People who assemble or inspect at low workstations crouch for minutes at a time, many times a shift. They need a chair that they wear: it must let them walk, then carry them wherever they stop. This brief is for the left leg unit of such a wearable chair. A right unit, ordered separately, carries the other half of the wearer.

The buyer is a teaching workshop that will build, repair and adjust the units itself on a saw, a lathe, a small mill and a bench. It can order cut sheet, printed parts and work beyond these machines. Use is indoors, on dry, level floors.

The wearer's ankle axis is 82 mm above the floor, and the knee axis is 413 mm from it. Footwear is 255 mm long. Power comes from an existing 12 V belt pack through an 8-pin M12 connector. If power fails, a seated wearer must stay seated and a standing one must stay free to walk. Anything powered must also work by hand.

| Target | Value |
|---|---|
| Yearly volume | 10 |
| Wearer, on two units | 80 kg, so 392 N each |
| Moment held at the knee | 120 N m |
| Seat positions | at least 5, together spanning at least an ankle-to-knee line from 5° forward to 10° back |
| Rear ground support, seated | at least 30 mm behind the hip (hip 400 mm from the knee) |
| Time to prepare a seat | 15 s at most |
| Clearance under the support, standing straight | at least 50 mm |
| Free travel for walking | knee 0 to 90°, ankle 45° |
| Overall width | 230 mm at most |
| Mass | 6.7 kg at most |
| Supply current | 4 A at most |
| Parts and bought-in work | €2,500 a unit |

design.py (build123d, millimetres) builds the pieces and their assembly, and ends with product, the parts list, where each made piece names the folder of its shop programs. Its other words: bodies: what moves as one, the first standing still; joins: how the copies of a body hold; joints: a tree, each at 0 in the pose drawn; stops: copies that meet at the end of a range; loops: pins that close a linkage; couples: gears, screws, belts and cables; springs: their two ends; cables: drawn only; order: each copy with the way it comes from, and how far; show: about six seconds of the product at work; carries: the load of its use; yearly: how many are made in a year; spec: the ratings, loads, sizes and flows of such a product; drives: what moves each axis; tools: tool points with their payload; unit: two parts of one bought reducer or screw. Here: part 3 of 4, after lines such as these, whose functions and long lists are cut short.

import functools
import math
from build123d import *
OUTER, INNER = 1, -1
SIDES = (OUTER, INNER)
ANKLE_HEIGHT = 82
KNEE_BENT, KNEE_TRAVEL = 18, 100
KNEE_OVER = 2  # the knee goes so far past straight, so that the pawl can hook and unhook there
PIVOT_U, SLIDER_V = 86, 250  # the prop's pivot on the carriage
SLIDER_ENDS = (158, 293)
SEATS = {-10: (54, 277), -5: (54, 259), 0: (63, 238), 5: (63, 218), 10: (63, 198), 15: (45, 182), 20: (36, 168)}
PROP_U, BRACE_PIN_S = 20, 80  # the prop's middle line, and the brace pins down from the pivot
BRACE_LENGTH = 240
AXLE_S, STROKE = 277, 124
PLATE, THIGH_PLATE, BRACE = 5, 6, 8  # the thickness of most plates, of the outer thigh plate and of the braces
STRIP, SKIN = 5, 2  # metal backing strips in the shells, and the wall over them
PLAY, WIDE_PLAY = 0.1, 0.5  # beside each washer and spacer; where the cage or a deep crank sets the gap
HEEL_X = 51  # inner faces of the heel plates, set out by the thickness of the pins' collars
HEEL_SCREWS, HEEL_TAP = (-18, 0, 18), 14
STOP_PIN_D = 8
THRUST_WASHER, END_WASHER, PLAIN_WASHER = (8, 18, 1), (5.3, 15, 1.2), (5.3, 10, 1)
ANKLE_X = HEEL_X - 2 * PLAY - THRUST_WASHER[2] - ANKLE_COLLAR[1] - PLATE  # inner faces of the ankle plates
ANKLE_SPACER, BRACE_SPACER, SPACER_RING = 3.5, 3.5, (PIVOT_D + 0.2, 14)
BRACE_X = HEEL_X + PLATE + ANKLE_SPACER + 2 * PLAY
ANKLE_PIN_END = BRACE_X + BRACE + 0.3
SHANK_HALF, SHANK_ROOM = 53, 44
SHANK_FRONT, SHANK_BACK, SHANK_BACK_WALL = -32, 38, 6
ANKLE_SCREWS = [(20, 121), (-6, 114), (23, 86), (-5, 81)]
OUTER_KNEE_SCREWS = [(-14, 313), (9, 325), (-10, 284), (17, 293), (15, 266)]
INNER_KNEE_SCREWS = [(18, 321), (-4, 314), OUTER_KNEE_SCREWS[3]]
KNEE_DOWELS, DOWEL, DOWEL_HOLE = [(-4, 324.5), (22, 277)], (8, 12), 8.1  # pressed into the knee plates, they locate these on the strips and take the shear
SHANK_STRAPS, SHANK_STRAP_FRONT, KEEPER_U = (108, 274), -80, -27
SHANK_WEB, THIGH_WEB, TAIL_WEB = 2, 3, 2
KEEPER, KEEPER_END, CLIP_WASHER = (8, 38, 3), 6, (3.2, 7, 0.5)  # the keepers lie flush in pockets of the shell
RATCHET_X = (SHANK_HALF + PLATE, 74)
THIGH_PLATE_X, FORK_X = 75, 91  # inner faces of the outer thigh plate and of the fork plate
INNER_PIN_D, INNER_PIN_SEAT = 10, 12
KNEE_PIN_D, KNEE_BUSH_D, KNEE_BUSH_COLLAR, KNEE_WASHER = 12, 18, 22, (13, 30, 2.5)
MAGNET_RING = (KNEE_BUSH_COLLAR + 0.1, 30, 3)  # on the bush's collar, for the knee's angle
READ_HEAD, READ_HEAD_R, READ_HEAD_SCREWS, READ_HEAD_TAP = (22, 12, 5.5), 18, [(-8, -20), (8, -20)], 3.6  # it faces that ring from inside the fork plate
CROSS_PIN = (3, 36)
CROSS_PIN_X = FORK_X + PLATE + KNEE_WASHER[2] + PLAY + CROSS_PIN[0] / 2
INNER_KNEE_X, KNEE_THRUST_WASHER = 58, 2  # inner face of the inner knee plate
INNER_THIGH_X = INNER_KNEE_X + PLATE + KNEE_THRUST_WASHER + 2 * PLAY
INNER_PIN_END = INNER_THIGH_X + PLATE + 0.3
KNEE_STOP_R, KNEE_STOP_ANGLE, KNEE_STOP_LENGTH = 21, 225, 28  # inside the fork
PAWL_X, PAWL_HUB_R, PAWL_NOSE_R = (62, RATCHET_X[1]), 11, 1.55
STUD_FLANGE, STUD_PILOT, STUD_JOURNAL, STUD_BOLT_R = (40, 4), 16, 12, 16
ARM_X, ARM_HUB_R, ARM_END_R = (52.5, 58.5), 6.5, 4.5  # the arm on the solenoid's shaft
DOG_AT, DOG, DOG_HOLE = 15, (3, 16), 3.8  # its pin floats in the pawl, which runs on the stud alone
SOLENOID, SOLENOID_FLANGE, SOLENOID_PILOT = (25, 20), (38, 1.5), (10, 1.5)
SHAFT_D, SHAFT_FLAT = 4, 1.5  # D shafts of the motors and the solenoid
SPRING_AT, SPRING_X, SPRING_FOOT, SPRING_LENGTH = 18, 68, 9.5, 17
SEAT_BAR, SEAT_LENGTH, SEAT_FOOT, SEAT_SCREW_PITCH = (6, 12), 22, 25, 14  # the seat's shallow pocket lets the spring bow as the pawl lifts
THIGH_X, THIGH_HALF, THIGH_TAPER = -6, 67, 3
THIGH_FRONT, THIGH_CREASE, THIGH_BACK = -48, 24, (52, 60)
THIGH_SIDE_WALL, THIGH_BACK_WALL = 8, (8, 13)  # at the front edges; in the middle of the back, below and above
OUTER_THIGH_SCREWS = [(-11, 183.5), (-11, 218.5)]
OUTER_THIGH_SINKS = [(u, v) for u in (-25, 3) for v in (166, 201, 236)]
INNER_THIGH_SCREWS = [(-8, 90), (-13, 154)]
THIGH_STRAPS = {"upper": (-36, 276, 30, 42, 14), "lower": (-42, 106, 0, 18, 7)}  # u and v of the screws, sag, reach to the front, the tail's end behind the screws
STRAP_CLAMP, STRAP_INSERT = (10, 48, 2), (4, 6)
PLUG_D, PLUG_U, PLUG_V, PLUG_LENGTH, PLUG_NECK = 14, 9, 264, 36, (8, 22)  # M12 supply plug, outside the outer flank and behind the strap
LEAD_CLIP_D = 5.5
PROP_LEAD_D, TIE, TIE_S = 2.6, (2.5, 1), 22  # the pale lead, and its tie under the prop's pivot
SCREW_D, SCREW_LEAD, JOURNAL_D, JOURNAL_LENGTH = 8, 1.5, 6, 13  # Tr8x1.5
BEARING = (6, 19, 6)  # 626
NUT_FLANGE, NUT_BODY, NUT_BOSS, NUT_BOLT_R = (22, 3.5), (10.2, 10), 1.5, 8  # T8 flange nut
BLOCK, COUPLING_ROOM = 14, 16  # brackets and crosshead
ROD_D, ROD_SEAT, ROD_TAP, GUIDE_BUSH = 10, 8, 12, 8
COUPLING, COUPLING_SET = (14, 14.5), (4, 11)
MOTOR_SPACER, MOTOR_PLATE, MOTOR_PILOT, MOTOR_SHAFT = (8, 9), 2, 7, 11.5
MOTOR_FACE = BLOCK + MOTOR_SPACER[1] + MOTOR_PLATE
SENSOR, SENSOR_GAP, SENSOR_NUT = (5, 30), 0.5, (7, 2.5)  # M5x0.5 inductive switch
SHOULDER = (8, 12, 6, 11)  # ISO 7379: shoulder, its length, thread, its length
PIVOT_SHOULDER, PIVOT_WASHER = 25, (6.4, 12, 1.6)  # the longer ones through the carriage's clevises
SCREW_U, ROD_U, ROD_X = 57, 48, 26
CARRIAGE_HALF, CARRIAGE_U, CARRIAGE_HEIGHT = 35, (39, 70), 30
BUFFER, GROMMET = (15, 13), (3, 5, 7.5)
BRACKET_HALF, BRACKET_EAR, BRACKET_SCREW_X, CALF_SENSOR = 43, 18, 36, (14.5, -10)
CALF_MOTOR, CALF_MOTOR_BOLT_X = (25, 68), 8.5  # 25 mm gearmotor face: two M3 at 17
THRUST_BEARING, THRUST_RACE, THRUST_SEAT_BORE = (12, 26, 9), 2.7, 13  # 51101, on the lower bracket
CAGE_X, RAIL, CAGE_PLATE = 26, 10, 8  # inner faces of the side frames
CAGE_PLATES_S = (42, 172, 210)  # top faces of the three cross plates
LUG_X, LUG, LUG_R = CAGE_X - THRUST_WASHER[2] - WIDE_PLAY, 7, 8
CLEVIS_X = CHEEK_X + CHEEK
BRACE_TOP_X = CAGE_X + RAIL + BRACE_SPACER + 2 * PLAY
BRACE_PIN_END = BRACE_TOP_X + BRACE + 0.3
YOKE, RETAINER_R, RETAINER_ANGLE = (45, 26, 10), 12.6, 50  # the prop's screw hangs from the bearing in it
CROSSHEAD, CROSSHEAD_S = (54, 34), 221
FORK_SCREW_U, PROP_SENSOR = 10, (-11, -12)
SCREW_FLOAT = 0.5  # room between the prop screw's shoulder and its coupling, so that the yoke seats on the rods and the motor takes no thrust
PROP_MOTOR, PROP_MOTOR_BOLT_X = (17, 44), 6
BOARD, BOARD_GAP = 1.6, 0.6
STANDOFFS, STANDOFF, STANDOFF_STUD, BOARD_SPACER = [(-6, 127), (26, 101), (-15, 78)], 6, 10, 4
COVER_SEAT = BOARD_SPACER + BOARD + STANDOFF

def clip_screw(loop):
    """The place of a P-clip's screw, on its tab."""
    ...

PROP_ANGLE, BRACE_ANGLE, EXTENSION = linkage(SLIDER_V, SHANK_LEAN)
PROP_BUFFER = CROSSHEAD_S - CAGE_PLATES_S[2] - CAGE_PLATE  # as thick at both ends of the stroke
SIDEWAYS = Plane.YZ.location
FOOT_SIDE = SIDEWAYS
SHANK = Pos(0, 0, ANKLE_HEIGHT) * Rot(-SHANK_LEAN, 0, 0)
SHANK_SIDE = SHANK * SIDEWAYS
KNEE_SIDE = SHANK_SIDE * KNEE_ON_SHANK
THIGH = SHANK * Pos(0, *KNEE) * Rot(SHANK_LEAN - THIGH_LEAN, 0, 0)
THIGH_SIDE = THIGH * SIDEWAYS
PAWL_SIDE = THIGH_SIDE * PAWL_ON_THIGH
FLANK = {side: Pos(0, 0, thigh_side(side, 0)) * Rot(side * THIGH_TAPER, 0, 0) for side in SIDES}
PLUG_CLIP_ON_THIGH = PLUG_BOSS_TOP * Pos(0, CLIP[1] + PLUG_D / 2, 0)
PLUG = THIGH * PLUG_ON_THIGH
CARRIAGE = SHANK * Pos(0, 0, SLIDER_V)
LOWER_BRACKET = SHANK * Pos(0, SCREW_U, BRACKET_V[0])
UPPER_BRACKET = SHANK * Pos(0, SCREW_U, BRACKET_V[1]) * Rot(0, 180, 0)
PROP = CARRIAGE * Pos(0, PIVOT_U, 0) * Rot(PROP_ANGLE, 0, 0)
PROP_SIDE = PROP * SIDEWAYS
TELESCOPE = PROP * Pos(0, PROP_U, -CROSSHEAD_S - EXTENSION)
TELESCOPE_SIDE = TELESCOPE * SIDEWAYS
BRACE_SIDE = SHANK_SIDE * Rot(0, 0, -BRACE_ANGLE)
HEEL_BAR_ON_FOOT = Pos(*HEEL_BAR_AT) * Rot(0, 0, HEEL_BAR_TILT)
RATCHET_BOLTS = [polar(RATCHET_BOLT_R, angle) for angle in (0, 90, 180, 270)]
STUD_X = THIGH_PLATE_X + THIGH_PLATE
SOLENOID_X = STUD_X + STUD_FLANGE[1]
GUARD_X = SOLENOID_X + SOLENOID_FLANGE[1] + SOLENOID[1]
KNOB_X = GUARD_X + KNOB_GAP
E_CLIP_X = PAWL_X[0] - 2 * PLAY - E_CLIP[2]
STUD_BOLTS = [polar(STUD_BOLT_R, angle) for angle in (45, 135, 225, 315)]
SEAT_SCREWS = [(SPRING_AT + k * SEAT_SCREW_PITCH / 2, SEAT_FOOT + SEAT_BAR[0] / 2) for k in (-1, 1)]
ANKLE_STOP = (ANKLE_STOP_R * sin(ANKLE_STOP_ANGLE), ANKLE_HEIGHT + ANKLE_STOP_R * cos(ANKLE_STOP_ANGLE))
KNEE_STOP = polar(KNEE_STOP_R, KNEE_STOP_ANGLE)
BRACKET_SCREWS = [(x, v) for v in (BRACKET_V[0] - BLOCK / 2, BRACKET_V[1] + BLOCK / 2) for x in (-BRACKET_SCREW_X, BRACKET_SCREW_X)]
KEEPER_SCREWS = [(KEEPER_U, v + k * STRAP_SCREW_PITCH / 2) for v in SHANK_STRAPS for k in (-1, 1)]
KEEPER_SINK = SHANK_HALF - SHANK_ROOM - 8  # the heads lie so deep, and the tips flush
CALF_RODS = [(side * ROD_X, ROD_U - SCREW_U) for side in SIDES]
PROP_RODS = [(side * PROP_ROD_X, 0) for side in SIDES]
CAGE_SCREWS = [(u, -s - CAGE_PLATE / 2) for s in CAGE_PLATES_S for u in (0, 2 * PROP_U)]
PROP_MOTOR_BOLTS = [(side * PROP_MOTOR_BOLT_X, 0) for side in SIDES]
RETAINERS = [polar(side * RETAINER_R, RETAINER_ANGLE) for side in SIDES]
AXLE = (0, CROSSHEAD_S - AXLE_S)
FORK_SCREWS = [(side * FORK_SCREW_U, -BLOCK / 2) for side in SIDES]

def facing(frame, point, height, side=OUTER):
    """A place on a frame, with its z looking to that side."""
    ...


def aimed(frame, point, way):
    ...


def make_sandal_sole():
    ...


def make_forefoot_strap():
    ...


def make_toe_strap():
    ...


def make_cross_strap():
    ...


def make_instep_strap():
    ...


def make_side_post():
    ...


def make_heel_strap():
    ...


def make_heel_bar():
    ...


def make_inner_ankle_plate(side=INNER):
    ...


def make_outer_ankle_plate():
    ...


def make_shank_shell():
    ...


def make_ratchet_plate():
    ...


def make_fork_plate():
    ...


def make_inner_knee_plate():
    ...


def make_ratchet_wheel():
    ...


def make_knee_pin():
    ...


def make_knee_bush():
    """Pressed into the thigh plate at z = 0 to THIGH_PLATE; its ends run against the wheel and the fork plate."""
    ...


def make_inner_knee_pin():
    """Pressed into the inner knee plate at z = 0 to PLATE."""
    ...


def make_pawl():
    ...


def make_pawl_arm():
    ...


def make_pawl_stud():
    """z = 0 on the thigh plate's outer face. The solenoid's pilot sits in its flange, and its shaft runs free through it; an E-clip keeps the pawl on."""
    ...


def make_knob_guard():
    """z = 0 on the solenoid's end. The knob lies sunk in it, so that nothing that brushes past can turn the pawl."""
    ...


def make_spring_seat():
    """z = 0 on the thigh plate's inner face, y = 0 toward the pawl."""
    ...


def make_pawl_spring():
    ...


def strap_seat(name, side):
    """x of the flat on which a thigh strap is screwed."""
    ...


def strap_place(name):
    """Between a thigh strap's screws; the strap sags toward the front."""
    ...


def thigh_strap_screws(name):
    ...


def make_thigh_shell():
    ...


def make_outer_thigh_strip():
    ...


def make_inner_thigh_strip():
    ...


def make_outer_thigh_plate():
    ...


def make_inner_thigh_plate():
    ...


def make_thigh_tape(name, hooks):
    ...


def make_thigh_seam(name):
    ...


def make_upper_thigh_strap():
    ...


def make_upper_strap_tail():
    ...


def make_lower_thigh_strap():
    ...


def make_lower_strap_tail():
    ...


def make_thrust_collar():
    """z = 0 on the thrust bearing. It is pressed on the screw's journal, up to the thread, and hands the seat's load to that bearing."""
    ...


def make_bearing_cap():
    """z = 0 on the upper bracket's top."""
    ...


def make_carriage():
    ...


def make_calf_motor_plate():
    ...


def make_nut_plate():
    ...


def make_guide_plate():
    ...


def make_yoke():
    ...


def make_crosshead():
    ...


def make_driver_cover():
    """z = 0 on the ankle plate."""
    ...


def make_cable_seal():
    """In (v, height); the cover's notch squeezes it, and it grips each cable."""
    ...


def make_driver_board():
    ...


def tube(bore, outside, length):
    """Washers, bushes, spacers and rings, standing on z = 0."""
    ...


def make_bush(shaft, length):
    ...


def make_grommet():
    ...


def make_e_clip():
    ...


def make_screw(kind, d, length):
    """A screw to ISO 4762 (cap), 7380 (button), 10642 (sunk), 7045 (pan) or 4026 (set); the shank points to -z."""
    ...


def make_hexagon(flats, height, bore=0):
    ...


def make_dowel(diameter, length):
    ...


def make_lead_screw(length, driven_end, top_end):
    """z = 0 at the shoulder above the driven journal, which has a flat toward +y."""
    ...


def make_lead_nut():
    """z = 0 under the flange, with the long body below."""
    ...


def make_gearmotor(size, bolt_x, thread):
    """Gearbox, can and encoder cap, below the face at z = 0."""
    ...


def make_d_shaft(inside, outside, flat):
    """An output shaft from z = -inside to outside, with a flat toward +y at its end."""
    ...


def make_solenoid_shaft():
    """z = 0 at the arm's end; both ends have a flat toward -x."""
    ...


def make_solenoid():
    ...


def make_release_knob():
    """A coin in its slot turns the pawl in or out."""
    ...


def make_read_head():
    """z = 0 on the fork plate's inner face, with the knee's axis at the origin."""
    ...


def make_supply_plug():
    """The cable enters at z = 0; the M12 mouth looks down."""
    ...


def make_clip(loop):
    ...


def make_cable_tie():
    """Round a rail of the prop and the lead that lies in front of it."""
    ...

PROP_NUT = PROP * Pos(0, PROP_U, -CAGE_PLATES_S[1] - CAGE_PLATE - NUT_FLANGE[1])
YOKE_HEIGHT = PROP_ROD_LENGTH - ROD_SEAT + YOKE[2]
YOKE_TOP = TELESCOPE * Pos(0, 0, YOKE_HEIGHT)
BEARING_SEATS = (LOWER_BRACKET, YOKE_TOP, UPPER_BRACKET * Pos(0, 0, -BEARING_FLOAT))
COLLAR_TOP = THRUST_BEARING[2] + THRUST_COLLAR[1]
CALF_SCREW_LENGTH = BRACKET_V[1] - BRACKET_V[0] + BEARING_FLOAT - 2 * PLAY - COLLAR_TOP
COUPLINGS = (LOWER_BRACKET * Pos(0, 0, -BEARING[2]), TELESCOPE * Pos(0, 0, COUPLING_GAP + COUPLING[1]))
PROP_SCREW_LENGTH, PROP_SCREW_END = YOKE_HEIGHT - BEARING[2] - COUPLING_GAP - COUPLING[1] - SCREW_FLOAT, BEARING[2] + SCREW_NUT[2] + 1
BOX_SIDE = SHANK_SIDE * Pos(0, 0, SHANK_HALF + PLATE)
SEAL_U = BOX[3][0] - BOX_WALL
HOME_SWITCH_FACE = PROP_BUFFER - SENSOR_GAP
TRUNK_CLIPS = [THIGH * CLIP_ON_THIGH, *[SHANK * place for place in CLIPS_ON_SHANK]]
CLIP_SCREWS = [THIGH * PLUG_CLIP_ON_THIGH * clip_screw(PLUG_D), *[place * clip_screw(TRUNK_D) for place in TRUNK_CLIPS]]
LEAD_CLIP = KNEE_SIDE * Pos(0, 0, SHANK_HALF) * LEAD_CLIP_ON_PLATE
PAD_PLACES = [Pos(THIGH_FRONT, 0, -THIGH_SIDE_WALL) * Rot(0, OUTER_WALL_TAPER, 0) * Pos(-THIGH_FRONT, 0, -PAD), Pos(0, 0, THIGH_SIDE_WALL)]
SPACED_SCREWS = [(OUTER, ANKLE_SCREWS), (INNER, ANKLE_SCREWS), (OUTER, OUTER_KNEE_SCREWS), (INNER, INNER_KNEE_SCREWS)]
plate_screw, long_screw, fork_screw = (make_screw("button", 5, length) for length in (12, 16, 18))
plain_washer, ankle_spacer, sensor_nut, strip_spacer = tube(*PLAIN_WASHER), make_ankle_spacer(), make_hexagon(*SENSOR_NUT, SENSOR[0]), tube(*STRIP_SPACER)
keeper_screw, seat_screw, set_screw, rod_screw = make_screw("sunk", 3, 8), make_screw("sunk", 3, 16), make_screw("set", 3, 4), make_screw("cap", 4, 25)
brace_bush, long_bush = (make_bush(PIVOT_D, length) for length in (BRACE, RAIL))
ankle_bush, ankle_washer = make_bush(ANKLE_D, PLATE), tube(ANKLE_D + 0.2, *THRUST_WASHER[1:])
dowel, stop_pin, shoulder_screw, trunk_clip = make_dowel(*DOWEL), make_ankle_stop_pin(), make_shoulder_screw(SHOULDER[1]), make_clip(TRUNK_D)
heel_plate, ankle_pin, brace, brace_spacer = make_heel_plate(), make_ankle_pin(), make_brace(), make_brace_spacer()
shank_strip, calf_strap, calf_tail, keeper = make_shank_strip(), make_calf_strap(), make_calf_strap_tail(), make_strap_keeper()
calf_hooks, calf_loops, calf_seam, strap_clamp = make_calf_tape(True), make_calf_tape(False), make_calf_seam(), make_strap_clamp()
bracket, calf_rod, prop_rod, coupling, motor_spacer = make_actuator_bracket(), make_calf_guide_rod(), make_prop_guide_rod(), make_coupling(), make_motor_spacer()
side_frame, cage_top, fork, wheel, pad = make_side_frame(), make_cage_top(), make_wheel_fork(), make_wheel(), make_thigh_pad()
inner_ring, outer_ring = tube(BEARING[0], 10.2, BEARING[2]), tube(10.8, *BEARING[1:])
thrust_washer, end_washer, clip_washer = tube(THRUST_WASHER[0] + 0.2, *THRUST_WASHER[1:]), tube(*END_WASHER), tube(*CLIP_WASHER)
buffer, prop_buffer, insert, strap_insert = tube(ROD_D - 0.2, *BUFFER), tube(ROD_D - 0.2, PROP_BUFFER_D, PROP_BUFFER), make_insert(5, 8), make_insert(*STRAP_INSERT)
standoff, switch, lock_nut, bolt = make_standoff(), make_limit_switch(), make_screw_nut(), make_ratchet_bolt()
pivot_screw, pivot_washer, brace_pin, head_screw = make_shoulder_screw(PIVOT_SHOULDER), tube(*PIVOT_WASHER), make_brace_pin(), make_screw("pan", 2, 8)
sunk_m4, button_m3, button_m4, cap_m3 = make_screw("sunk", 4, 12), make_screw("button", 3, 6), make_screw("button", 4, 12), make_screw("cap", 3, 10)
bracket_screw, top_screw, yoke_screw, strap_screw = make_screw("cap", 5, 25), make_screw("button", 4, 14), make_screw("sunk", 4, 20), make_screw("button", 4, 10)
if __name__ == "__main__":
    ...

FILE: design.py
    tapping_screw, motor_screw, retainer, guide_bush = make_screw("pan", 2.9, 9.5), make_screw("pan", 2, 5), make_screw("button", 4, 6), make_bush(ROD_D, GUIDE_BUSH)
    board_spacer, wheel_nut, cage_screw = tube(3.2, 6, BOARD_SPACER), make_hexagon(10, 5.2, 6), make_screw("button", 4, 16)
    strap_ends = [(name, side, side * strap_seat(name, side), web) for side, web in ((OUTER, THIGH_WEB), (INNER, TAIL_WEB)) for name in THIGH_STRAPS]
    assembly = Compound(children=[
        Location() * make_sandal_sole(),  # Sandal sole-1
        Location() * make_forefoot_strap(),  # Sandal forefoot strap-1
        Location() * make_toe_strap(),  # Sandal toe strap-1
        Location() * make_side_post(),  # Sandal side post-1
        Location() * make_cross_strap(),  # Sandal cross strap-1
        Location() * make_instep_strap(),  # Sandal instep strap-1
        Location() * make_heel_strap(),  # Sandal heel strap-1
        FOOT_SIDE * HEEL_BAR_ON_FOOT * make_heel_bar(),  # Heel bar-1
        *[FOOT_SIDE * Pos(0, 0, x) * heel_plate for x in (HEEL_X, -HEEL_X - PLATE)],  # Heel plate
        *[facing(FOOT_SIDE * HEEL_BAR_ON_FOOT, (u, 0), HEEL_X + PLATE, side) * long_screw for side in SIDES for u in HEEL_SCREWS],  # Heel screw
        *[facing(FOOT_SIDE, (0, ANKLE_HEIGHT), HEEL_X, side) * ankle_bush for side in SIDES],  # Ankle bush
        *[facing(FOOT_SIDE, ANKLE_STOP, -HEEL_X, -side) * stop_pin for side in SIDES],  # Ankle stop pin
        *[facing(FOOT_SIDE, ANKLE_STOP, HEEL_X + PLATE, side) * plain_washer for side in SIDES],  # Stop pin washer
        *[facing(FOOT_SIDE, ANKLE_STOP, HEEL_X + PLATE + PLAIN_WASHER[2], side) * plate_screw for side in SIDES],  # Stop pin screw

        SHANK * make_shank_shell(),  # Shank shell-1
        *[SHANK_SIDE * Pos(0, 0, x) * shank_strip for x in (SHANK_HALF - SKIN - STRIP, SKIN - SHANK_HALF)],  # Shank strip
        *[facing(SHANK_SIDE, p, SHANK_HALF - SKIN, side) * strip_spacer for side, screws in SPACED_SCREWS for p in screws],  # Strip spacer
        *[aimed(SHANK, (x, SHANK_BACK, v), (0, 1, 0)) * insert for x, v in BRACKET_SCREWS],  # Shell insert
        *[SHANK * Pos(0, 0, v) * calf_strap for v in SHANK_STRAPS],  # Calf strap
        *[SHANK * Pos(0, 0, v) * calf_tail for v in SHANK_STRAPS],  # Calf strap tail
        *[SHANK * Pos(0, 0, v) * calf_hooks for v in SHANK_STRAPS],  # Calf hook tape
        *[SHANK * Pos(0, 0, v) * calf_loops for v in SHANK_STRAPS],  # Calf loop tape
        *[SHANK * Pos(0, 0, v) * calf_seam for v in SHANK_STRAPS],  # Calf strap seam
        *[facing(SHANK_SIDE, (KEEPER_U, v), SHANK_ROOM, side) * keeper for side in SIDES for v in SHANK_STRAPS],  # Strap keeper
        *[facing(SHANK_SIDE, p, SHANK_HALF - KEEPER_SINK, side) * keeper_screw for side in SIDES for p in KEEPER_SCREWS],  # Keeper screw
        SHANK_SIDE * make_outer_ankle_plate(),  # Outer ankle plate-1
        SHANK_SIDE * make_inner_ankle_plate(),  # Inner ankle plate-1
        *[facing(SHANK_SIDE, p, SHANK_HALF + PLATE, side) * plate_screw for side in SIDES for p in ANKLE_SCREWS],  # Plate screw
        *[facing(SHANK_SIDE, (0, 0), ANKLE_X + PLATE, side) * ankle_pin for side in SIDES],  # Ankle pin
        *[facing(SHANK_SIDE, (0, 0), HEEL_X - PLAY - THRUST_WASHER[2], side) * ankle_washer for side in SIDES],  # Ankle thrust washer
        *[facing(SHANK_SIDE, (0, 0), BRACE_X - PLAY - ANKLE_SPACER, side) * ankle_spacer for side in SIDES],  # Ankle spacer
        *[facing(SHANK_SIDE, (0, 0), ANKLE_PIN_END, side) * end_washer for side in SIDES],  # Ankle end washer
        *[facing(SHANK_SIDE, (0, 0), ANKLE_PIN_END + END_WASHER[2], side) * plate_screw for side in SIDES],  # Ankle end screw
        *[facing(SHANK_SIDE, (0, 0), -ANKLE_X, -side) * end_washer for side in SIDES],  # Ankle end washer
        *[facing(SHANK_SIDE, (0, 0), END_WASHER[2] - ANKLE_X, -side) * plate_screw for side in SIDES],  # Ankle end screw
        *[place * trunk_clip for place in TRUNK_CLIPS],  # Trunk clip
        *[BRACE_SIDE * Rot(0, turn, 0) * brace for turn in (0, 180)],  # Brace
        *[facing(BRACE_SIDE, (0, v), x, side) * brace_bush for side in SIDES for v, x in ((0, BRACE_X), (BRACE_LENGTH, BRACE_TOP_X))],  # Brace bush

        KNEE_SIDE * Pos(0, 0, SHANK_HALF) * make_ratchet_plate(),  # Ratchet plate-1
        KNEE_SIDE * make_fork_plate(),  # Fork plate-1
        KNEE_SIDE * Pos(0, 0, FORK_X) * make_read_head(),  # Knee read head-1
        *[facing(KNEE_SIDE, p, READ_HEAD[2] - FORK_X, INNER) * head_screw for p in READ_HEAD_SCREWS],  # Read head screw
        KNEE_SIDE * make_inner_knee_plate(),  # Inner knee plate-1
        *[facing(SHANK_SIDE, p, SHANK_HALF + PLATE - DOWEL[1], side) * dowel for side in SIDES for p in KNEE_DOWELS],  # Knee dowel
        LEAD_CLIP * make_clip(LEAD_CLIP_D),  # Lead clip-1
        LEAD_CLIP * clip_screw(LEAD_CLIP_D) * button_m3,  # Lead clip screw-1
        *[facing(SHANK_SIDE, p, SHANK_HALF + 2 * PLATE) * plain_washer for p in OUTER_KNEE_SCREWS],  # Fork plate washer
        *[facing(SHANK_SIDE, p, SHANK_HALF + 2 * PLATE + PLAIN_WASHER[2]) * fork_screw for p in OUTER_KNEE_SCREWS],  # Fork plate screw
        *[facing(SHANK_SIDE, p, SHANK_HALF + PLATE, INNER) * plate_screw for p in INNER_KNEE_SCREWS],  # Plate screw
        KNEE_SIDE * Pos(0, 0, RATCHET_X[0]) * make_ratchet_wheel(),  # Ratchet wheel-1
        *[facing(KNEE_SIDE, p, -SHANK_HALF, INNER) * bolt for p in RATCHET_BOLTS],  # Ratchet bolt
        KNEE_SIDE * Pos(0, 0, SHANK_HALF) * make_knee_pin(),  # Knee pin-1
        KNEE_SIDE * Pos(0, 0, FORK_X + PLATE) * tube(*KNEE_WASHER),  # Knee washer-1
        aimed(KNEE_SIDE, (-CROSS_PIN[1] / 2, 0, CROSS_PIN_X), (1, 0, 0)) * make_dowel(*CROSS_PIN),  # Cross pin-1
        facing(KNEE_SIDE, (0, 0), INNER_KNEE_X, INNER) * make_inner_knee_pin(),  # Inner knee pin-1
        facing(KNEE_SIDE, (0, 0), INNER_KNEE_X + PLATE + PLAY, INNER) * tube(10.5, 20, KNEE_THRUST_WASHER),  # Knee thrust washer-1
        facing(KNEE_SIDE, (0, 0), INNER_PIN_END, INNER) * tube(6.4, 18, 1.6),  # Knee end washer-1
        facing(KNEE_SIDE, (0, 0), INNER_PIN_END + 1.6, INNER) * make_screw("button", 6, 12),  # Knee end screw-1

        facing(KNEE_SIDE, KNEE_STOP, SHANK_HALF) * make_dowel(STOP_PIN_D, KNEE_STOP_LENGTH),  # Knee stop pin-1

        THIGH * make_thigh_shell(),  # Thigh shell-1
        THIGH_SIDE * FLANK[OUTER] * Pos(0, 0, -SKIN - STRIP) * make_outer_thigh_strip(),  # Outer thigh strip-1
        THIGH_SIDE * FLANK[INNER] * Pos(0, 0, SKIN) * make_inner_thigh_strip(),  # Inner thigh strip-1
        *[facing(THIGH_SIDE * FLANK[OUTER], p, -SKIN) * strip_spacer for p in OUTER_THIGH_SCREWS + OUTER_THIGH_SINKS],  # Strip spacer
        *[THIGH_SIDE * FLANK[side] * place * pad for side, place in zip(SIDES, PAD_PLACES)],  # Thigh pad
        THIGH_SIDE * make_outer_thigh_plate(),  # Outer thigh plate-1
        THIGH_SIDE * make_inner_thigh_plate(),  # Inner thigh plate-1
        *[facing(THIGH_SIDE * FLANK[OUTER], p, THIGH_PLATE) * plate_screw for p in OUTER_THIGH_SCREWS],  # Plate screw
        *[facing(THIGH_SIDE * FLANK[INNER], p, PLATE, INNER) * plate_screw for p in INNER_THIGH_SCREWS],  # Plate screw
        *[facing(THIGH_SIDE * FLANK[OUTER], p, THIGH_PLATE) * sunk_m4 for p in OUTER_THIGH_SINKS],  # Thigh plate screw
        THIGH * strap_place("upper") * make_upper_thigh_strap(),  # Upper thigh strap-1
        THIGH * strap_place("upper") * make_upper_strap_tail(),  # Upper strap tail-1
        THIGH * strap_place("upper") * make_thigh_tape("upper", True),  # Upper hook tape-1
        THIGH * strap_place("upper") * make_thigh_tape("upper", False),  # Upper loop tape-1
        THIGH * strap_place("upper") * make_thigh_seam("upper"),  # Upper strap seam-1
        THIGH * strap_place("lower") * make_lower_thigh_strap(),  # Lower thigh strap-1
        THIGH * strap_place("lower") * make_lower_strap_tail(),  # Lower strap tail-1
        THIGH * strap_place("lower") * make_thigh_tape("lower", True),  # Lower hook tape-1
        THIGH * strap_place("lower") * make_thigh_tape("lower", False),  # Lower loop tape-1
        THIGH * strap_place("lower") * make_thigh_seam("lower"),  # Lower strap seam-1
        *[facing(THIGH_SIDE, p, x, side) * strap_insert for name, side, x, _ in strap_ends for p in thigh_strap_screws(name)],  # Strap insert
        *[facing(THIGH * strap_place(name) * SIDEWAYS, (0, 0), x + web, side) * strap_clamp for name, side, x, web in strap_ends],  # Strap clamp
        *[facing(THIGH_SIDE, p, x + web + STRAP_CLAMP[2], side) * strap_screw for name, side, x, web in strap_ends for p in thigh_strap_screws(name)],  # Strap screw
        PLUG * make_supply_plug(),  # Supply plug-1
        THIGH * PLUG_CLIP_ON_THIGH * make_clip(PLUG_D),  # Plug clip-1
        *[place * clip_washer for place in CLIP_SCREWS],  # Clip washer
        *[place * Pos(0, 0, CLIP_WASHER[2]) * tapping_screw for place in CLIP_SCREWS],  # Clip screw
        THIGH_SIDE * Pos(0, 0, THIGH_PLATE_X) * make_knee_bush(),  # Knee bush-1
        THIGH_SIDE * Pos(0, 0, STUD_X) * tube(*MAGNET_RING),  # Knee magnet ring-1
        facing(THIGH_SIDE, (0, 0), INNER_THIGH_X, INNER) * make_bush(INNER_PIN_D, PLATE),  # Inner knee bush-1
        PAWL_SIDE * Pos(0, 0, STUD_X) * make_pawl_stud(),  # Pawl stud-1
        PAWL_SIDE * Pos(0, 0, E_CLIP_X) * make_e_clip(),  # Pawl clip-1
        PAWL_SIDE * Pos(0, 0, SOLENOID_X) * make_solenoid(),  # Pawl solenoid-1
        PAWL_SIDE * Pos(0, 0, GUARD_X) * make_knob_guard(),  # Knob guard-1
        *[facing(PAWL_SIDE, p, SOLENOID_X + SOLENOID_FLANGE[1]) * cap_m3 for p in STUD_BOLTS],  # Solenoid screw
        PAWL_SIDE * Pos(SPRING_AT, SEAT_FOOT, THIGH_PLATE_X) * make_spring_seat(),  # Spring seat-1
        *[facing(PAWL_SIDE, p, STUD_X) * seat_screw for p in SEAT_SCREWS],  # Spring seat screw
        aimed(PAWL_SIDE, (SPRING_AT, SPRING_FOOT, SPRING_X), (0, 1, 0)) * make_pawl_spring(),  # Pawl spring-1
        PAWL_SIDE * Pos(0, 0, PAWL_X[0]) * make_pawl(),  # Pawl-1
        PAWL_SIDE * Pos(0, 0, PAWL_X[0]) * make_bush(STUD_JOURNAL, PAWL_X[1] - PAWL_X[0]),  # Pawl bush-1
        PAWL_SIDE * Pos(0, 0, ARM_X[0]) * make_solenoid_shaft(),  # Solenoid shaft-1
        PAWL_SIDE * Pos(0, 0, KNOB_X) * make_release_knob(),  # Release knob-1
        PAWL_SIDE * Pos(0, 0, ARM_X[0]) * make_pawl_arm(),  # Pawl arm-1
        PAWL_SIDE * Pos(DOG_AT, 0, ARM_X[0]) * make_dowel(*DOG),  # Pawl arm pin-1
        aimed(PAWL_SIDE, (-SHAFT_FLAT - 5, 0, sum(ARM_X) / 2), (-1, 0, 0)) * make_screw("set", 3, 5),  # Pawl set screw-1

        *[place * bracket for place in (LOWER_BRACKET, UPPER_BRACKET)],  # Actuator bracket
        *[aimed(SHANK, (x, SHANK_BACK + BRACKET_EAR, v), (0, 1, 0)) * bracket_screw for x, v in BRACKET_SCREWS],  # Bracket screw
        *[LOWER_BRACKET * Pos(*p, -ROD_SEAT) * calf_rod for p in CALF_RODS],  # Calf guide rod
        *[place * Pos(*p) * buffer for place in (LOWER_BRACKET, UPPER_BRACKET) for p in CALF_RODS],  # Buffer
        *[facing(UPPER_BRACKET, p, BLOCK, INNER) * top_screw for p in CALF_RODS],  # Upper rod screw
        *[place * Pos(*CALF_SENSOR, BUFFER[1] - SENSOR_GAP) * switch for place in (LOWER_BRACKET, UPPER_BRACKET)],  # Limit switch
        *[place * Pos(0, 0, -BEARING[2]) * outer_ring for place in BEARING_SEATS],  # Bearing outer ring
        *[place * Pos(0, 0, -BEARING[2]) * inner_ring for place in BEARING_SEATS],  # Bearing inner ring
        LOWER_BRACKET * tube(THRUST_SEAT_BORE, THRUST_BEARING[1], THRUST_BEARING[2] - THRUST_RACE),  # Thrust bearing seat-1
        LOWER_BRACKET * Pos(0, 0, THRUST_BEARING[2] - THRUST_RACE) * tube(*THRUST_BEARING[:2], THRUST_RACE),  # Thrust bearing race-1
        LOWER_BRACKET * Pos(0, 0, THRUST_BEARING[2]) * make_thrust_collar(),  # Thrust collar-1
        facing(UPPER_BRACKET, (0, 0), BLOCK, INNER) * make_bearing_cap(),  # Bearing cap-1
        *[place * coupling for place in COUPLINGS],  # Coupling
        *[aimed(place, (0, flat + 4, -z), (0, 1, 0)) * set_screw for place in COUPLINGS for z, flat in zip(COUPLING_SET, (JOURNAL_D / 2 - 0.5, SHAFT_FLAT))],  # Coupling set screw
        *[facing(LOWER_BRACKET, p, BLOCK, INNER) * motor_spacer for p in CALF_RODS],  # Motor spacer
        *[facing(LOWER_BRACKET, p, MOTOR_FACE, INNER) * rod_screw for p in CALF_RODS],  # Lower rod screw
        LOWER_BRACKET * Pos(0, 0, -MOTOR_FACE) * make_calf_motor_plate(),  # Calf motor plate-1
        LOWER_BRACKET * Pos(*CALF_SENSOR, -MOTOR_FACE) * make_grommet(),  # Grommet-1
        LOWER_BRACKET * Pos(0, 0, -MOTOR_FACE) * make_gearmotor(CALF_MOTOR, CALF_MOTOR_BOLT_X, 3),  # Calf motor-1
        LOWER_BRACKET * Pos(0, 0, -MOTOR_FACE) * make_d_shaft(7.8, MOTOR_SHAFT, 8),  # Calf motor shaft-1
        *[LOWER_BRACKET * Pos(side * CALF_MOTOR_BOLT_X, 0, MOTOR_PLATE - MOTOR_FACE) * button_m3 for side in SIDES],  # Calf motor screw
        LOWER_BRACKET * Pos(0, 0, COLLAR_TOP) * make_lead_screw(CALF_SCREW_LENGTH, COLLAR_TOP + JOURNAL_LENGTH, BLOCK),  # Calf lead screw-1
        CARRIAGE * make_carriage(),  # Carriage-1
        *[facing(CARRIAGE * Pos(0, SCREW_U), p, CARRIAGE_HEIGHT / 2 - GUIDE_BUSH, end) * guide_bush for end in SIDES for p in CALF_RODS],  # Carriage bush
        CARRIAGE * Pos(0, SCREW_U, CARRIAGE_HEIGHT / 2) * make_lead_nut(),  # Calf lead nut-1
        *[CARRIAGE * Pos(side * NUT_BOLT_R, SCREW_U, CARRIAGE_HEIGHT / 2 + NUT_FLANGE[1]) * cap_m3 for side in SIDES],  # Nut screw
        *[facing(PROP_SIDE, (0, 0), CLEVIS_X - PIVOT_SHOULDER, side) * pivot_screw for side in SIDES],  # Pivot screw
        *[facing(PROP_SIDE, (0, 0), PIVOT_SHOULDER - CLEVIS_X, -side) * pivot_washer for side in SIDES],  # Pivot washer
        *[facing(PROP_SIDE, (0, 0), PIVOT_SHOULDER + PIVOT_WASHER[2] - CLEVIS_X, -side) * lock_nut for side in SIDES],  # Lock nut
        *[facing(PROP_SIDE, (0, 0), LUG_X + PLAY, side) * thrust_washer for side in SIDES],  # Thrust washer

        *[PROP_SIDE * Pos(0, 0, x) * side_frame for x in (CAGE_X, -CAGE_X - RAIL)],  # Side frame
        *[PROP * Pos(0, u, -CAGE_PLATES_S[0]) * cage_top for u in (0, 2 * PROP_U)],  # Cage top
        PROP * Pos(0, PROP_U, -CAGE_PLATES_S[1]) * make_nut_plate(),  # Nut plate-1
        PROP * Pos(0, PROP_U, -CAGE_PLATES_S[2]) * make_guide_plate(),  # Guide plate-1
        *[facing(PROP_SIDE, p, CAGE_X + RAIL, side) * cage_screw for side in SIDES for p in CAGE_SCREWS],  # Cage screw
        *[facing(PROP_SIDE, (0, 0), CAGE_X, side) * long_bush for side in SIDES],  # Prop pivot bush
        *[PROP * Pos(x, PROP_U, -s - CAGE_PLATE) * guide_bush for s in CAGE_PLATES_S[1:] for x, _ in PROP_RODS],  # Guide bush
        PROP * Pos(-CAGE_X - RAIL / 2, 0, -TIE_S) * make_cable_tie(),  # Cable tie-1
        PROP_NUT * make_lead_nut(),  # Prop lead nut-1
        *[facing(PROP_NUT, (0, side * NUT_BOLT_R), 0, INNER) * cap_m3 for side in SIDES],  # Nut screw
        *[facing(PROP_SIDE, (PROP_U, -BRACE_PIN_S), CAGE_X, side) * brace_pin for side in SIDES],  # Brace pin
        *[facing(PROP_SIDE, (PROP_U, -BRACE_PIN_S), BRACE_PIN_END, side) * end_washer for side in SIDES],  # Brace end washer
        *[facing(PROP_SIDE, (PROP_U, -BRACE_PIN_S), BRACE_PIN_END + END_WASHER[2], side) * plate_screw for side in SIDES],  # Brace end screw
        *[facing(PROP_SIDE, (PROP_U, -BRACE_PIN_S), CAGE_X + RAIL + PLAY, side) * brace_spacer for side in SIDES],  # Brace spacer
        TELESCOPE * make_crosshead(),  # Crosshead-1
        *[TELESCOPE * Pos(*p, -ROD_SEAT) * prop_rod for p in PROP_RODS],  # Prop guide rod
        *[facing(TELESCOPE, p, BLOCK, INNER) * top_screw for p in PROP_RODS],  # Prop rod screw
        *[TELESCOPE * Pos(*p, z) * prop_buffer for z in (0, YOKE_HEIGHT - YOKE[2] - PROP_BUFFER) for p in PROP_RODS],  # Prop buffer
        YOKE_TOP * make_yoke(),  # Yoke-1
        *[YOKE_TOP * Pos(*p) * yoke_screw for p in PROP_RODS],  # Yoke screw
        *[YOKE_TOP * Pos(*p) * retainer for p in RETAINERS],  # Bearing retainer screw
        YOKE_TOP * lock_nut,  # Prop screw nut-1
        TELESCOPE * Pos(*PROP_SENSOR, HOME_SWITCH_FACE) * switch,  # Limit switch-3
        *[facing(place, p, BLOCK, INNER) * sensor_nut for place, p in zip((LOWER_BRACKET, UPPER_BRACKET, TELESCOPE), (CALF_SENSOR, CALF_SENSOR, PROP_SENSOR))],  # Switch nut
        TELESCOPE * Pos(0, 0, -MOTOR_PLATE) * make_gearmotor(PROP_MOTOR, PROP_MOTOR_BOLT_X, 2),  # Prop motor-1
        TELESCOPE * Pos(0, 0, -MOTOR_PLATE) * make_d_shaft(7.8, MOTOR_SHAFT, 8),  # Prop motor shaft-1
        *[TELESCOPE * Pos(*p) * motor_screw for p in PROP_MOTOR_BOLTS],  # Prop motor screw
        COUPLINGS[1] * Pos(0, 0, SCREW_FLOAT) * make_lead_screw(PROP_SCREW_LENGTH, JOURNAL_LENGTH - BEARING[2] + SCREW_FLOAT, PROP_SCREW_END),  # Prop lead screw-1
        *[TELESCOPE_SIDE * Pos(0, 0, x) * fork for x in (CROSSHEAD[0] / 2, -CROSSHEAD[0] / 2 - PLATE)],  # Wheel fork
        *[facing(TELESCOPE_SIDE, p, CROSSHEAD[0] / 2 + PLATE, side) * button_m4 for side in SIDES for p in FORK_SCREWS],  # Fork screw
        *[facing(TELESCOPE_SIDE, AXLE, -CROSSHEAD[0] / 2, -side) * shoulder_screw for side in SIDES],  # Shoulder screw
        *[facing(TELESCOPE_SIDE, AXLE, CROSSHEAD[0] / 2 + PLATE, side) * wheel_nut for side in SIDES],  # Wheel nut
        *[facing(TELESCOPE_SIDE, AXLE, 2 * PLAY - CROSSHEAD[0] / 2, -side) * wheel for side in SIDES],  # Wheel

        *[BOX_SIDE * Pos(*p) * board_spacer for p in STANDOFFS],  # Board spacer
        *[BOX_SIDE * Pos(*p, BOARD_SPACER + BOARD) * standoff for p in STANDOFFS],  # Standoff
        BOX_SIDE * Pos(0, 0, BOARD_SPACER) * make_driver_board(),  # Driver board-1
        BOX_SIDE * Pos(SEAL_U, 0) * SIDEWAYS * make_cable_seal(),  # Cable seal-1
        BOX_SIDE * make_driver_cover(),  # Driver cover-1
        *[BOX_SIDE * Pos(*p, COVER_SEAT + 2.5) * button_m3 for p in STANDOFFS],  # Cover screw
    ])


# ---------------------------------------------------------------- product

def at(frame, *point):
    return [round(c, 3) for c in (frame * Pos(*point)).position]


def way(frame, *direction):
    return [round(c, 5) for c in ((frame * Pos(*direction)).position - frame.position).normalized()]


def named(name, first=1, last=None):
    return [f"{name}-{n}" for n in range(first, (last or first) + 1)]


def ones(*names):
    return [f"{name}-1" for name in names]


def made(material, finish, *names, **more):
    return {name: {"folder": name.lower().replace(" ", "_"), "material": material, "finish": finish, **more} for name in names}


def standard(size, *names, finish=None):
    plated = {"finish": "zinc steel"} if size.startswith(("ISO7380", "ISO4762")) else {}
    return {name: {"bought": size, **({"finish": finish} if finish else plated)} for name in names}


def bought(name, unit, material, finish, grams, *threads, **more):
    return {name: {"bought": unit, "material": material, "finish": finish, "grams": grams, **({"threads": list(threads)} if threads else {}), **more}}


def thread(male, d, pitch, z0, z1, x=0):
    return {"male": male, "d": d, "pitch": pitch, "from": [x, 0, z0], "to": [x, 0, z1]}


def sensor_thread(place):
    return {"male": False, "d": SENSOR[0], "pitch": 0.5, "from": [*place, 0], "to": [*place, -BLOCK]}


def put(copies, direction=None, travel=0):
    return {"put": [copies] if isinstance(copies, str) else copies, **({"from": direction, "travel": travel} if direction else {})}


def both_sides(name, travel, count=1, first=1):
    """Two steps: so many copies from the outer side, and the next as many from the inner side."""
    return [put(named(name, first + k * count, first + (k + 1) * count - 1), (side, 0, 0), travel) for k, side in enumerate(SIDES)]


def group(name, *steps):
    return {"group": name, "steps": list(steps)}


OUT, IN = (1, 0, 0), (-1, 0, 0)
SHANK_UP, SHANK_DOWN, SHANK_REAR, SHANK_FORE = (way(SHANK, 0, *d) for d in ((0, 1), (0, -1), (1, 0), (-1, 0)))
PROP_UP, PROP_DOWN, PROP_REAR = (way(PROP, 0, *d) for d in ((0, 1), (0, -1), (1, 0)))
THIGH_FORE = way(THIGH, 0, -1, 0)
FLANK_OUT = {side: way(THIGH_SIDE * FLANK[side], 0, 0, side) for side in SIDES}
SANDAL = ones("Sandal sole", "Sandal forefoot strap", "Sandal toe strap", "Sandal side post", "Sandal cross strap", "Sandal instep strap", "Sandal heel strap")
STRAPS = [*[[f"Calf {part}-{n}" for part in ("strap", "strap seam", "loop tape", "hook tape", "strap tail")] for n in (1, 2)],
          *[[f"{which} {part}-1" for part in ("thigh strap", "strap seam", "loop tape", "hook tape", "strap tail")] for which in ("Upper", "Lower")]]
CROSS_PLATES = named("Cage top", 1, 2) + ones("Nut plate", "Guide plate")
SLIDER_RANGE = [end - SLIDER_V for end in SLIDER_ENDS]
TELESCOPE_RANGE = [-EXTENSION, STROKE - EXTENSION]
SEAT_V, SEAT_LOAD = 290, 392  # half of an 80 kg wearer, on the shell's top end
SEAT = at(THIGH, THIGH_X, THIGH_BACK[1] - THIGH_BACK_WALL[1], SEAT_V)
KNEE_MOMENT = 120  # N m; with his trunk upright over the hip, 400 from the knee, the deepest seat asks 116
SHOWN_LEAN = 10
SHOWN_BEND, SHOWN_SLIDER = SEATS[SHOWN_LEAN]
KNEE_RANGE = [KNEE_BENT - KNEE_TRAVEL, KNEE_BENT + KNEE_OVER]

ALUMINIUM, CHAMPAGNE, STEEL, BLACK_STEEL = "aluminium", "#c2b69c anodised", "zinc steel", "blackened steel"
SANDAL_NAME = "sports sandal, left, 255 mm, heel slotted by the cobbler"
CALF_MOTOR_NAME = "25 mm spur gear motor 12 V 20:1 400 rpm 0.25 N m at 2 A with Hall encoder"
PROP_MOTOR_NAME = "17 mm planetary gear motor 12 V 19:1 400 rpm 0.08 N m at 0.8 A with Hall encoder"
SOLENOID_NAME = "bistable rotary solenoid 12 V 8 W 20 degrees, 0.05 N m on a pulse, its magnet holds 0.04 N m without current, with Hall angle sensor and rear shaft"
THRUST_BEARING_NAME = "thrust ball bearing 51101, 12 x 26 x 9"
TAPE_NAME = "sew-on hook-and-loop tape 38 mm"
CALF_SCREW_NAME, PROP_SCREW_NAME = (f"lead screw Tr8x1.5 with flange nut, ends machined, {which}" for which in ("calf", "prop"))

# Every machine screw and nut goes in with medium thread lock.
pieces = {
    **made("aluminium 5052-H32", CHAMPAGNE, "Heel plate", "Outer ankle plate", "Inner ankle plate", "Ratchet plate", "Fork plate",
           "Inner knee plate", "Outer thigh plate", "Inner thigh plate"),
    **made("aluminium 5052-H32", ALUMINIUM, "Brace", "Wheel fork"),
    **made("aluminium 6061-T6", ALUMINIUM, "Heel bar", "Yoke", "Spring seat", "Motor spacer", "Shank strip"),
    **made("aluminium 6061-T6", ALUMINIUM, "Crosshead", threads=[sensor_thread(PROP_SENSOR)]),
    **made("aluminium 5052-H32", "black anodised", "Pawl arm"),
    **made("aluminium 6061-T6", CHAMPAGNE, "Actuator bracket", threads=[sensor_thread(CALF_SENSOR)]),
    **made("aluminium 6061-T6", CHAMPAGNE, "Bearing cap"),
    **made("aluminium 6061-T6", "#25292b anodised", "Carriage"),
    **made("PA12", "#42484b paint", "Shank shell", "Thigh shell", inside="#e2340f paint"),
    **made("PA12", "#565d66 plastic", "Driver cover"),
    **made("PA12", "#6e3d26 paint", "Knob guard"),
    **made("mild steel S235", STEEL, "Outer thigh strip", "Inner thigh strip", "Strap keeper", "Strap clamp", "Calf motor plate"),
    **made("aluminium 6061-T6", "#b4b7bc anodised", "Side frame", "Cage top", "Nut plate", "Guide plate"),
    **made("alloy steel 42CrMo4", BLACK_STEEL, "Pawl", "Pawl stud", "Knee pin", "Inner knee pin", "Ankle pin", "Ankle stop pin", "Brace pin"),
    **made("alloy steel 42CrMo4", "#75664f steel", "Ratchet wheel"),
    **made("free-cutting steel 11SMnPb30", BLACK_STEEL, "Coupling", "Thrust collar"),
    **made("hardened shaft steel", "steel", "Calf guide rod", "Prop guide rod"),
    **made("phosphor bronze", "bronze", "Knee bush"),
    **made("acetal (POM)", "black plastic", "Ankle spacer", "Brace spacer"),
    **made("PA6", "#ece6d6 plastic", "Wheel"),
    **made("fabric", "#77796c fabric", "Calf strap", "Calf strap tail", "Upper thigh strap", "Upper strap tail", "Lower thigh strap", "Lower strap tail"),
    **made("rubber EPDM", "black rubber", "Cable seal"),
    **made("foam", "#4a4640 foam", "Thigh pad"),
    **made("stainless steel 304", "stainless steel", "Pawl spring"),
    **made("FR4", "green plastic", "Driver board"),

    **standard("ISO7380 M5x12", "Plate screw", "Ankle end screw", "Brace end screw", "Stop pin screw"),
    **standard("ISO7380 M5x16", "Heel screw"),
    **standard("ISO7380 M5x18", "Fork plate screw"),
    **standard("ISO7380 M6x12", "Knee end screw"),
    **standard("ISO7380 M4x16", "Cage screw"),
    **standard("ISO7380 M4x14", "Upper rod screw", "Prop rod screw"),
    **standard("ISO7380 M4x12", "Fork screw"),
    **standard("ISO7380 M4x10", "Strap screw"),
    **standard("ISO7380 M4x6", "Bearing retainer screw"),
    **standard("ISO7380 M3x6", "Calf motor screw", "Cover screw", "Lead clip screw"),
    **standard("ISO4762 M5x25", "Bracket screw"),
    **standard("ISO4762 M4x25", "Lower rod screw"),
    **standard("ISO4762 M3x10", "Solenoid screw", "Nut screw"),
    **standard("ISO10642 M3x8", "Keeper screw"),
    **standard("ISO10642 M3x16", "Spring seat screw"),
    **standard("ISO10642 M4x12", "Thigh plate screw", finish=BLACK_STEEL),
    **standard("ISO10642 M4x20", "Yoke screw"),
    **standard("ISO7045 M2x5", "Prop motor screw"),
    **standard("ISO7045 M2x8", "Read head screw"),
    **standard("ISO4026 M3x4", "Coupling set screw"),
    **standard("ISO4026 M3x5", "Pawl set screw"),
    **standard("ISO4017 M6x16", "Ratchet bolt", finish="brass"),
    **standard("ISO4032 M6", "Wheel nut"),
    **standard("ISO7040 M6", "Prop screw nut", "Lock nut"),
    **standard("DIN6799 10", "Pawl clip"),
    **standard("ISO2338 8x12", "Knee dowel"),
    **standard("ISO2338 3x16", "Pawl arm pin"),
    **standard("ISO2338 3x36", "Cross pin"),
    **standard("ISO7089 M3", "Clip washer"),
    **standard("ISO7089 M5", "Fork plate washer", "Stop pin washer"),
    **standard("ISO7089 M6", "Pivot washer"),
    **standard("NYLON M10", "Knee thrust washer"),
    **standard("INSERT M5x8", "Shell insert"),
    **standard("INSERT M4x6", "Strap insert"),
    **standard("TAPPING 2.9x9.5", "Clip screw"),
    **standard("BEARING 626", "Bearing outer ring", "Bearing inner ring"),

    **bought("Sandal sole", SANDAL_NAME, "rubber", "#2b2825 rubber", 190),
    **bought("Sandal forefoot strap", SANDAL_NAME, "fabric", "#4a5260 fabric", 6),
    **bought("Sandal toe strap", SANDAL_NAME, "fabric", "#d8322a fabric", 3),
    **bought("Sandal side post", SANDAL_NAME, "fabric", "#d8322a fabric", 3),
    **bought("Sandal cross strap", SANDAL_NAME, "fabric", "#d8322a fabric", 6),
    **bought("Sandal instep strap", SANDAL_NAME, "fabric", "#4a5260 fabric", 8),
    **bought("Sandal heel strap", SANDAL_NAME, "fabric", "#303842 fabric", 12),
    **bought("Ankle bush", "plain bush 10 x 12 x 5, PTFE-lined bronze", "phosphor bronze", "bronze", 1.5),
    **bought("Brace bush", "plain bush 8 x 10 x 8, PTFE-lined bronze", "phosphor bronze", "bronze", 1.9),
    **bought("Carriage bush", "plain bush 10 x 12 x 8, PTFE-lined bronze", "phosphor bronze", "bronze", 2.4),
    **bought("Prop pivot bush", "plain bush 8 x 10 x 10, PTFE-lined bronze", "phosphor bronze", "bronze", 2.4),
    **bought("Inner knee bush", "plain bush 10 x 12 x 5, PTFE-lined bronze", "phosphor bronze", "bronze", 1.5),
    **bought("Guide bush", "plain bush 10 x 12 x 8, PTFE-lined bronze", "phosphor bronze", "bronze", 2.4),
    **bought("Pawl bush", "plain bush 12 x 14 x 12, PTFE-lined bronze", "phosphor bronze", "bronze", 4.2),
    **bought("Thrust washer", "polymer thrust washer 8 x 18 x 1", "acetal (POM)", "dark grey plastic", 0.3),
    **bought("Ankle thrust washer", "polymer thrust washer 10 x 18 x 1", "acetal (POM)", "dark grey plastic", 0.25),
    **bought("Strip spacer", "steel spacer ring 5.3 x 10 x 2", "steel", STEEL, 0.9),
    **{name: piece for which, grams in (("Calf", 2), ("Upper", 1.5), ("Lower", 1.3)) for name, piece in {
        **bought(f"{which} hook tape", TAPE_NAME, "fabric", "black fabric", grams),
        **bought(f"{which} loop tape", TAPE_NAME, "fabric", "black fabric", grams),
        **bought(f"{which} strap seam", "bonded polyester sewing thread, size 20", "fabric", "#55574d fabric", 0.2)}.items()},
    **bought("Release knob", "smooth knob 16 x 6.5 with a coin slot, push-on for a 4 mm D shaft", "ABS", "black plastic", 1.3),
    **bought("Ankle end washer", "large washer ISO 7093 M5", "steel", STEEL, 1.5),
    **bought("Brace end washer", "large washer ISO 7093 M5", "steel", STEEL, 1.5),
    **bought("Knee end washer", "large washer ISO 7093 M6", "steel", "bronze", 2.8),
    **bought("Knee washer", "washer 13 x 30 x 2.5", "steel", "#5c4c38 steel", 11),
    **bought("Knee stop pin", "hardened dowel pin ISO 8734 8 x 28, 550 to 650 HV", "steel", "steel", 11),
    **bought("Buffer", "polyurethane buffer sleeve 10 x 15 x 13", "rubber", "black rubber", 1.6),
    **bought("Prop buffer", "polyurethane buffer ring 10 x 14 x 3", "rubber", "black rubber", 0.4),
    **bought("Grommet", "rubber grommet for a 5 mm hole", "rubber", "black rubber", 0.2),
    **bought("Shoulder screw", "shoulder screw ISO 7379 8 x 12 M6, yellow passivated", "steel", "bronze", 12, thread(True, 6, 1, 0, -SHOULDER[3])),
    **bought("Pivot screw", "shoulder screw ISO 7379 8 x 25 M6, yellow passivated", "steel", "bronze", 17, thread(True, 6, 1, 0, -SHOULDER[3])),
    **bought("Thrust bearing seat", THRUST_BEARING_NAME, "steel", "steel", 14),
    **bought("Thrust bearing race", THRUST_BEARING_NAME, "steel", "steel", 8),
    **bought("Knee magnet ring", "ring magnet 22 x 30 x 3, bonded NdFeB, magnetised across", "steel", BLACK_STEEL, 5.5),
    **bought("Knee read head", "off-axis Hall angle sensor 22 x 12 x 5.5, potted, 3.3 V, PWM output", "ABS", "black plastic", 2.5),
    **bought("Standoff", "hexagon standoff M3 x 6, stud 10 long", "brass", "brass", 1.5, thread(True, 3, 0.5, 0, -STANDOFF_STUD), thread(False, 3, 0.5, STANDOFF, STANDOFF - 4.5)),
    **bought("Board spacer", "nylon spacer 3.2 x 6 x 4", "PA6", "white plastic", 0.1),
    **bought("Limit switch", "inductive switch M5x0.5 x 30, 10 to 30 V NPN, range 2.5 mm (1 mm on aluminium)", "stainless steel", "stainless steel", 5, thread(True, SENSOR[0], 0.5, 0, -SENSOR[1])),
    **bought("Switch nut", "nut M5x0.5, 7 across flats", "brass", "stainless steel", 0.5, thread(False, SENSOR[0], 0.5, 0, SENSOR_NUT[1])),
    **bought("Cable tie", "cable tie 2.5 x 100", "PA6", "white plastic", 0.3, flexible=True),
    **bought("Trunk clip", "P-clip 7 x 9, hole 3.2, black", "steel", BLACK_STEEL, 2, flexible=True),
    **bought("Lead clip", "P-clip 5.5 x 9, hole 3.2, black", "steel", BLACK_STEEL, 1.5, flexible=True),
    **bought("Supply plug", "M12 plug, 8 pins, moulded on, 12 V 4 A", "PVC", "black plastic", 14),
    **bought("Plug clip", "P-clip 14 x 9, hole 3.2, black", "steel", BLACK_STEEL, 3, flexible=True),
    **bought("Calf lead screw", CALF_SCREW_NAME, "stainless steel", "stainless steel", 66),
    **bought("Calf lead nut", CALF_SCREW_NAME, "brass", "bronze", 13),
    **bought("Prop lead screw", PROP_SCREW_NAME, "stainless steel", "stainless steel", 58, thread(True, JOURNAL_D, 1, PROP_SCREW_LENGTH + PROP_SCREW_END, PROP_SCREW_LENGTH + BEARING[2] - 1)),
    **bought("Prop lead nut", PROP_SCREW_NAME, "brass", "bronze", 13),
    **bought("Calf motor", CALF_MOTOR_NAME, "steel", STEEL, 100, *[thread(False, 3, 0.5, 0, -5, side * CALF_MOTOR_BOLT_X) for side in SIDES]),
    **bought("Calf motor shaft", CALF_MOTOR_NAME, "steel", "steel", 2),
    **bought("Prop motor", PROP_MOTOR_NAME, "steel", "#a08a55 paint", 42, *[thread(False, 2, 0.4, 0, -5, side * PROP_MOTOR_BOLT_X) for side in SIDES]),
    **bought("Prop motor shaft", PROP_MOTOR_NAME, "steel", "steel", 2),
    **bought("Pawl solenoid", SOLENOID_NAME, "steel", "copper", 85),
    **bought("Solenoid shaft", SOLENOID_NAME, "steel", "steel", 6),
}

bodies = {
    "foot": SANDAL + ones("Heel bar") + named("Heel screw", 1, 6) + [copy for name in ("Heel plate", "Ankle bush", "Ankle stop pin", "Stop pin washer", "Stop pin screw") for copy in named(name, 1, 2)],

    "shank": [*ones("Shank shell", "Outer ankle plate", "Inner ankle plate", "Ratchet plate", "Fork plate", "Inner knee plate", "Ratchet wheel", "Knee pin",
                    "Knee washer", "Cross pin", "Inner knee pin", "Knee thrust washer", "Knee end washer", "Knee end screw", "Knee stop pin", "Lead clip", "Lead clip screw",
                    "Calf motor plate", "Grommet", "Calf motor", "Driver board", "Driver cover", "Cable seal", "Bearing outer ring", "Thrust bearing seat", "Bearing cap",
                    "Knee read head"), "Bearing outer ring-3",
              *named("Trunk clip", 2, 4), *named("Clip washer", 3, 5), *named("Clip screw", 3, 5),
              *[copy for name, count in {
                  "Shank strip": 2, "Strip spacer": 16, "Knee dowel": 4, "Shell insert": 4, "Calf strap": 2, "Calf strap tail": 2, "Calf hook tape": 2, "Calf loop tape": 2,
                  "Calf strap seam": 2, "Strap keeper": 4, "Keeper screw": 8, "Plate screw": 11,
                  "Ankle pin": 2, "Ankle thrust washer": 2, "Ankle spacer": 2, "Ankle end washer": 4, "Ankle end screw": 4, "Fork plate screw": 5,
                  "Ratchet bolt": 4, "Fork plate washer": 5, "Actuator bracket": 2, "Bracket screw": 4, "Calf guide rod": 2, "Buffer": 4,
                  "Upper rod screw": 2, "Limit switch": 2, "Switch nut": 2, "Motor spacer": 2, "Lower rod screw": 2, "Calf motor screw": 2, "Standoff": 3, "Board spacer": 3,
                  "Cover screw": 3, "Read head screw": 2}.items() for copy in named(name, 1, count)]],
    "thigh": [*ones("Thigh shell", "Outer thigh strip", "Inner thigh strip", "Outer thigh plate", "Inner thigh plate", "Supply plug", "Plug clip", "Trunk clip",
                    "Knee bush", "Knee magnet ring", "Inner knee bush", "Pawl stud", "Pawl clip", "Pawl solenoid", "Knob guard", "Spring seat", "Pawl spring"), *STRAPS[2], *STRAPS[3],
              *named("Thigh pad", 1, 2), *named("Strip spacer", 17, 24), *named("Plate screw", 12, 15), *named("Thigh plate screw", 1, 6), *named("Strap insert", 1, 8),
              *named("Strap clamp", 1, 4), *named("Strap screw", 1, 8), *named("Clip washer", 1, 2), *named("Clip screw", 1, 2), *named("Solenoid screw", 1, 4),
              *named("Spring seat screw", 1, 2)],
    "pawl": ones("Pawl", "Pawl bush", "Solenoid shaft", "Release knob", "Pawl arm", "Pawl arm pin", "Pawl set screw"),
    "calf screw": [*ones("Calf lead screw", "Calf motor shaft", "Coupling", "Bearing inner ring", "Thrust collar", "Thrust bearing race"), "Bearing inner ring-3", *named("Coupling set screw", 1, 2)],
    "carriage": [*ones("Carriage", "Calf lead nut"), *named("Carriage bush", 1, 4), *named("Nut screw", 1, 2), *named("Pivot screw", 1, 2), *named("Pivot washer", 1, 2),
                 *named("Lock nut", 1, 2), *named("Thrust washer", 1, 2)],
    "prop": [*named("Cage top", 1, 2), *named("Cage screw", 1, 12), *ones("Nut plate", "Guide plate", "Prop lead nut", "Cable tie"), *named("Side frame", 1, 2), *named("Prop pivot bush", 1, 2), *named("Guide bush", 1, 4),
             *named("Nut screw", 3, 4), *[copy for name in ("Brace pin", "Brace spacer", "Brace end washer", "Brace end screw") for copy in named(name, 1, 2)]],
    "outer brace": ["Brace-1", *named("Brace bush", 1, 2)],
    "inner brace": ["Brace-2", *named("Brace bush", 3, 4)],
    "telescope": [*ones("Crosshead", "Yoke", "Prop motor"), "Bearing outer ring-2", "Limit switch-3", "Switch nut-3", *named("Prop guide rod", 1, 2),
                  *named("Yoke screw", 1, 2), *named("Bearing retainer screw", 1, 2), *named("Prop rod screw", 1, 2), *named("Prop buffer", 1, 4),
                  *named("Prop motor screw", 1, 2), *named("Wheel fork", 1, 2), *named("Fork screw", 1, 4), *named("Shoulder screw", 1, 2), *named("Wheel nut", 1, 2)],
    "prop screw": [*ones("Prop lead screw", "Prop motor shaft", "Prop screw nut"), "Coupling-2", "Bearing inner ring-2", *named("Coupling set screw", 3, 4)],
    "outer wheel": ["Wheel-1"],
    "inner wheel": ["Wheel-2"],
}

pressed = [
    *[(f"Ankle bush-{n}", f"Heel plate-{n}") for n in (1, 2)],
    *zip(named("Knee dowel", 1, 4), 2 * ["Ratchet plate-1"] + 2 * ["Inner knee plate-1"]),
    *[(bush, f"Brace-{k // 2 + 1}") for k, bush in enumerate(named("Brace bush", 1, 4))],
    *[(insert, "Shank shell-1") for insert in named("Shell insert", 1, 4)],  # melted in
    *[(insert, "Thigh shell-1") for insert in named("Strap insert", 1, 8)],
    ("Cross pin-1", "Knee pin-1"), ("Inner knee pin-1", "Inner knee plate-1"), ("Knee stop pin-1", "Ratchet wheel-1"),
    ("Knee bush-1", "Outer thigh plate-1"), ("Inner knee bush-1", "Inner thigh plate-1"), ("Pawl bush-1", "Pawl-1"),
    ("Pawl arm pin-1", "Pawl arm-1"), ("Release knob-1", "Solenoid shaft-1"), *zip(named("Prop buffer", 1, 4), 2 * named("Prop guide rod", 1, 2)),
    *[(bush, "Carriage-1") for bush in named("Carriage bush", 1, 4)],
    *zip(named("Buffer", 1, 4), [f"Calf guide rod-{n}" for n in (1, 2, 2, 1)]),
    *[(f"{name}-{n}", f"Side frame-{n}") for name in ("Prop pivot bush", "Brace pin") for n in (1, 2)],
    ("Thrust collar-1", "Calf lead screw-1"), ("Thrust bearing race-1", "Thrust collar-1"),
    *zip(named("Guide bush", 1, 4), 2 * ["Nut plate-1"] + 2 * ["Guide plate-1"]),
    *zip(named("Bearing outer ring", 1, 3), ("Actuator bracket-1", "Yoke-1", "Actuator bracket-2")),
    *zip(named("Bearing inner ring", 1, 3), ("Calf lead screw-1", "Prop lead screw-1", "Calf lead screw-1")),
]
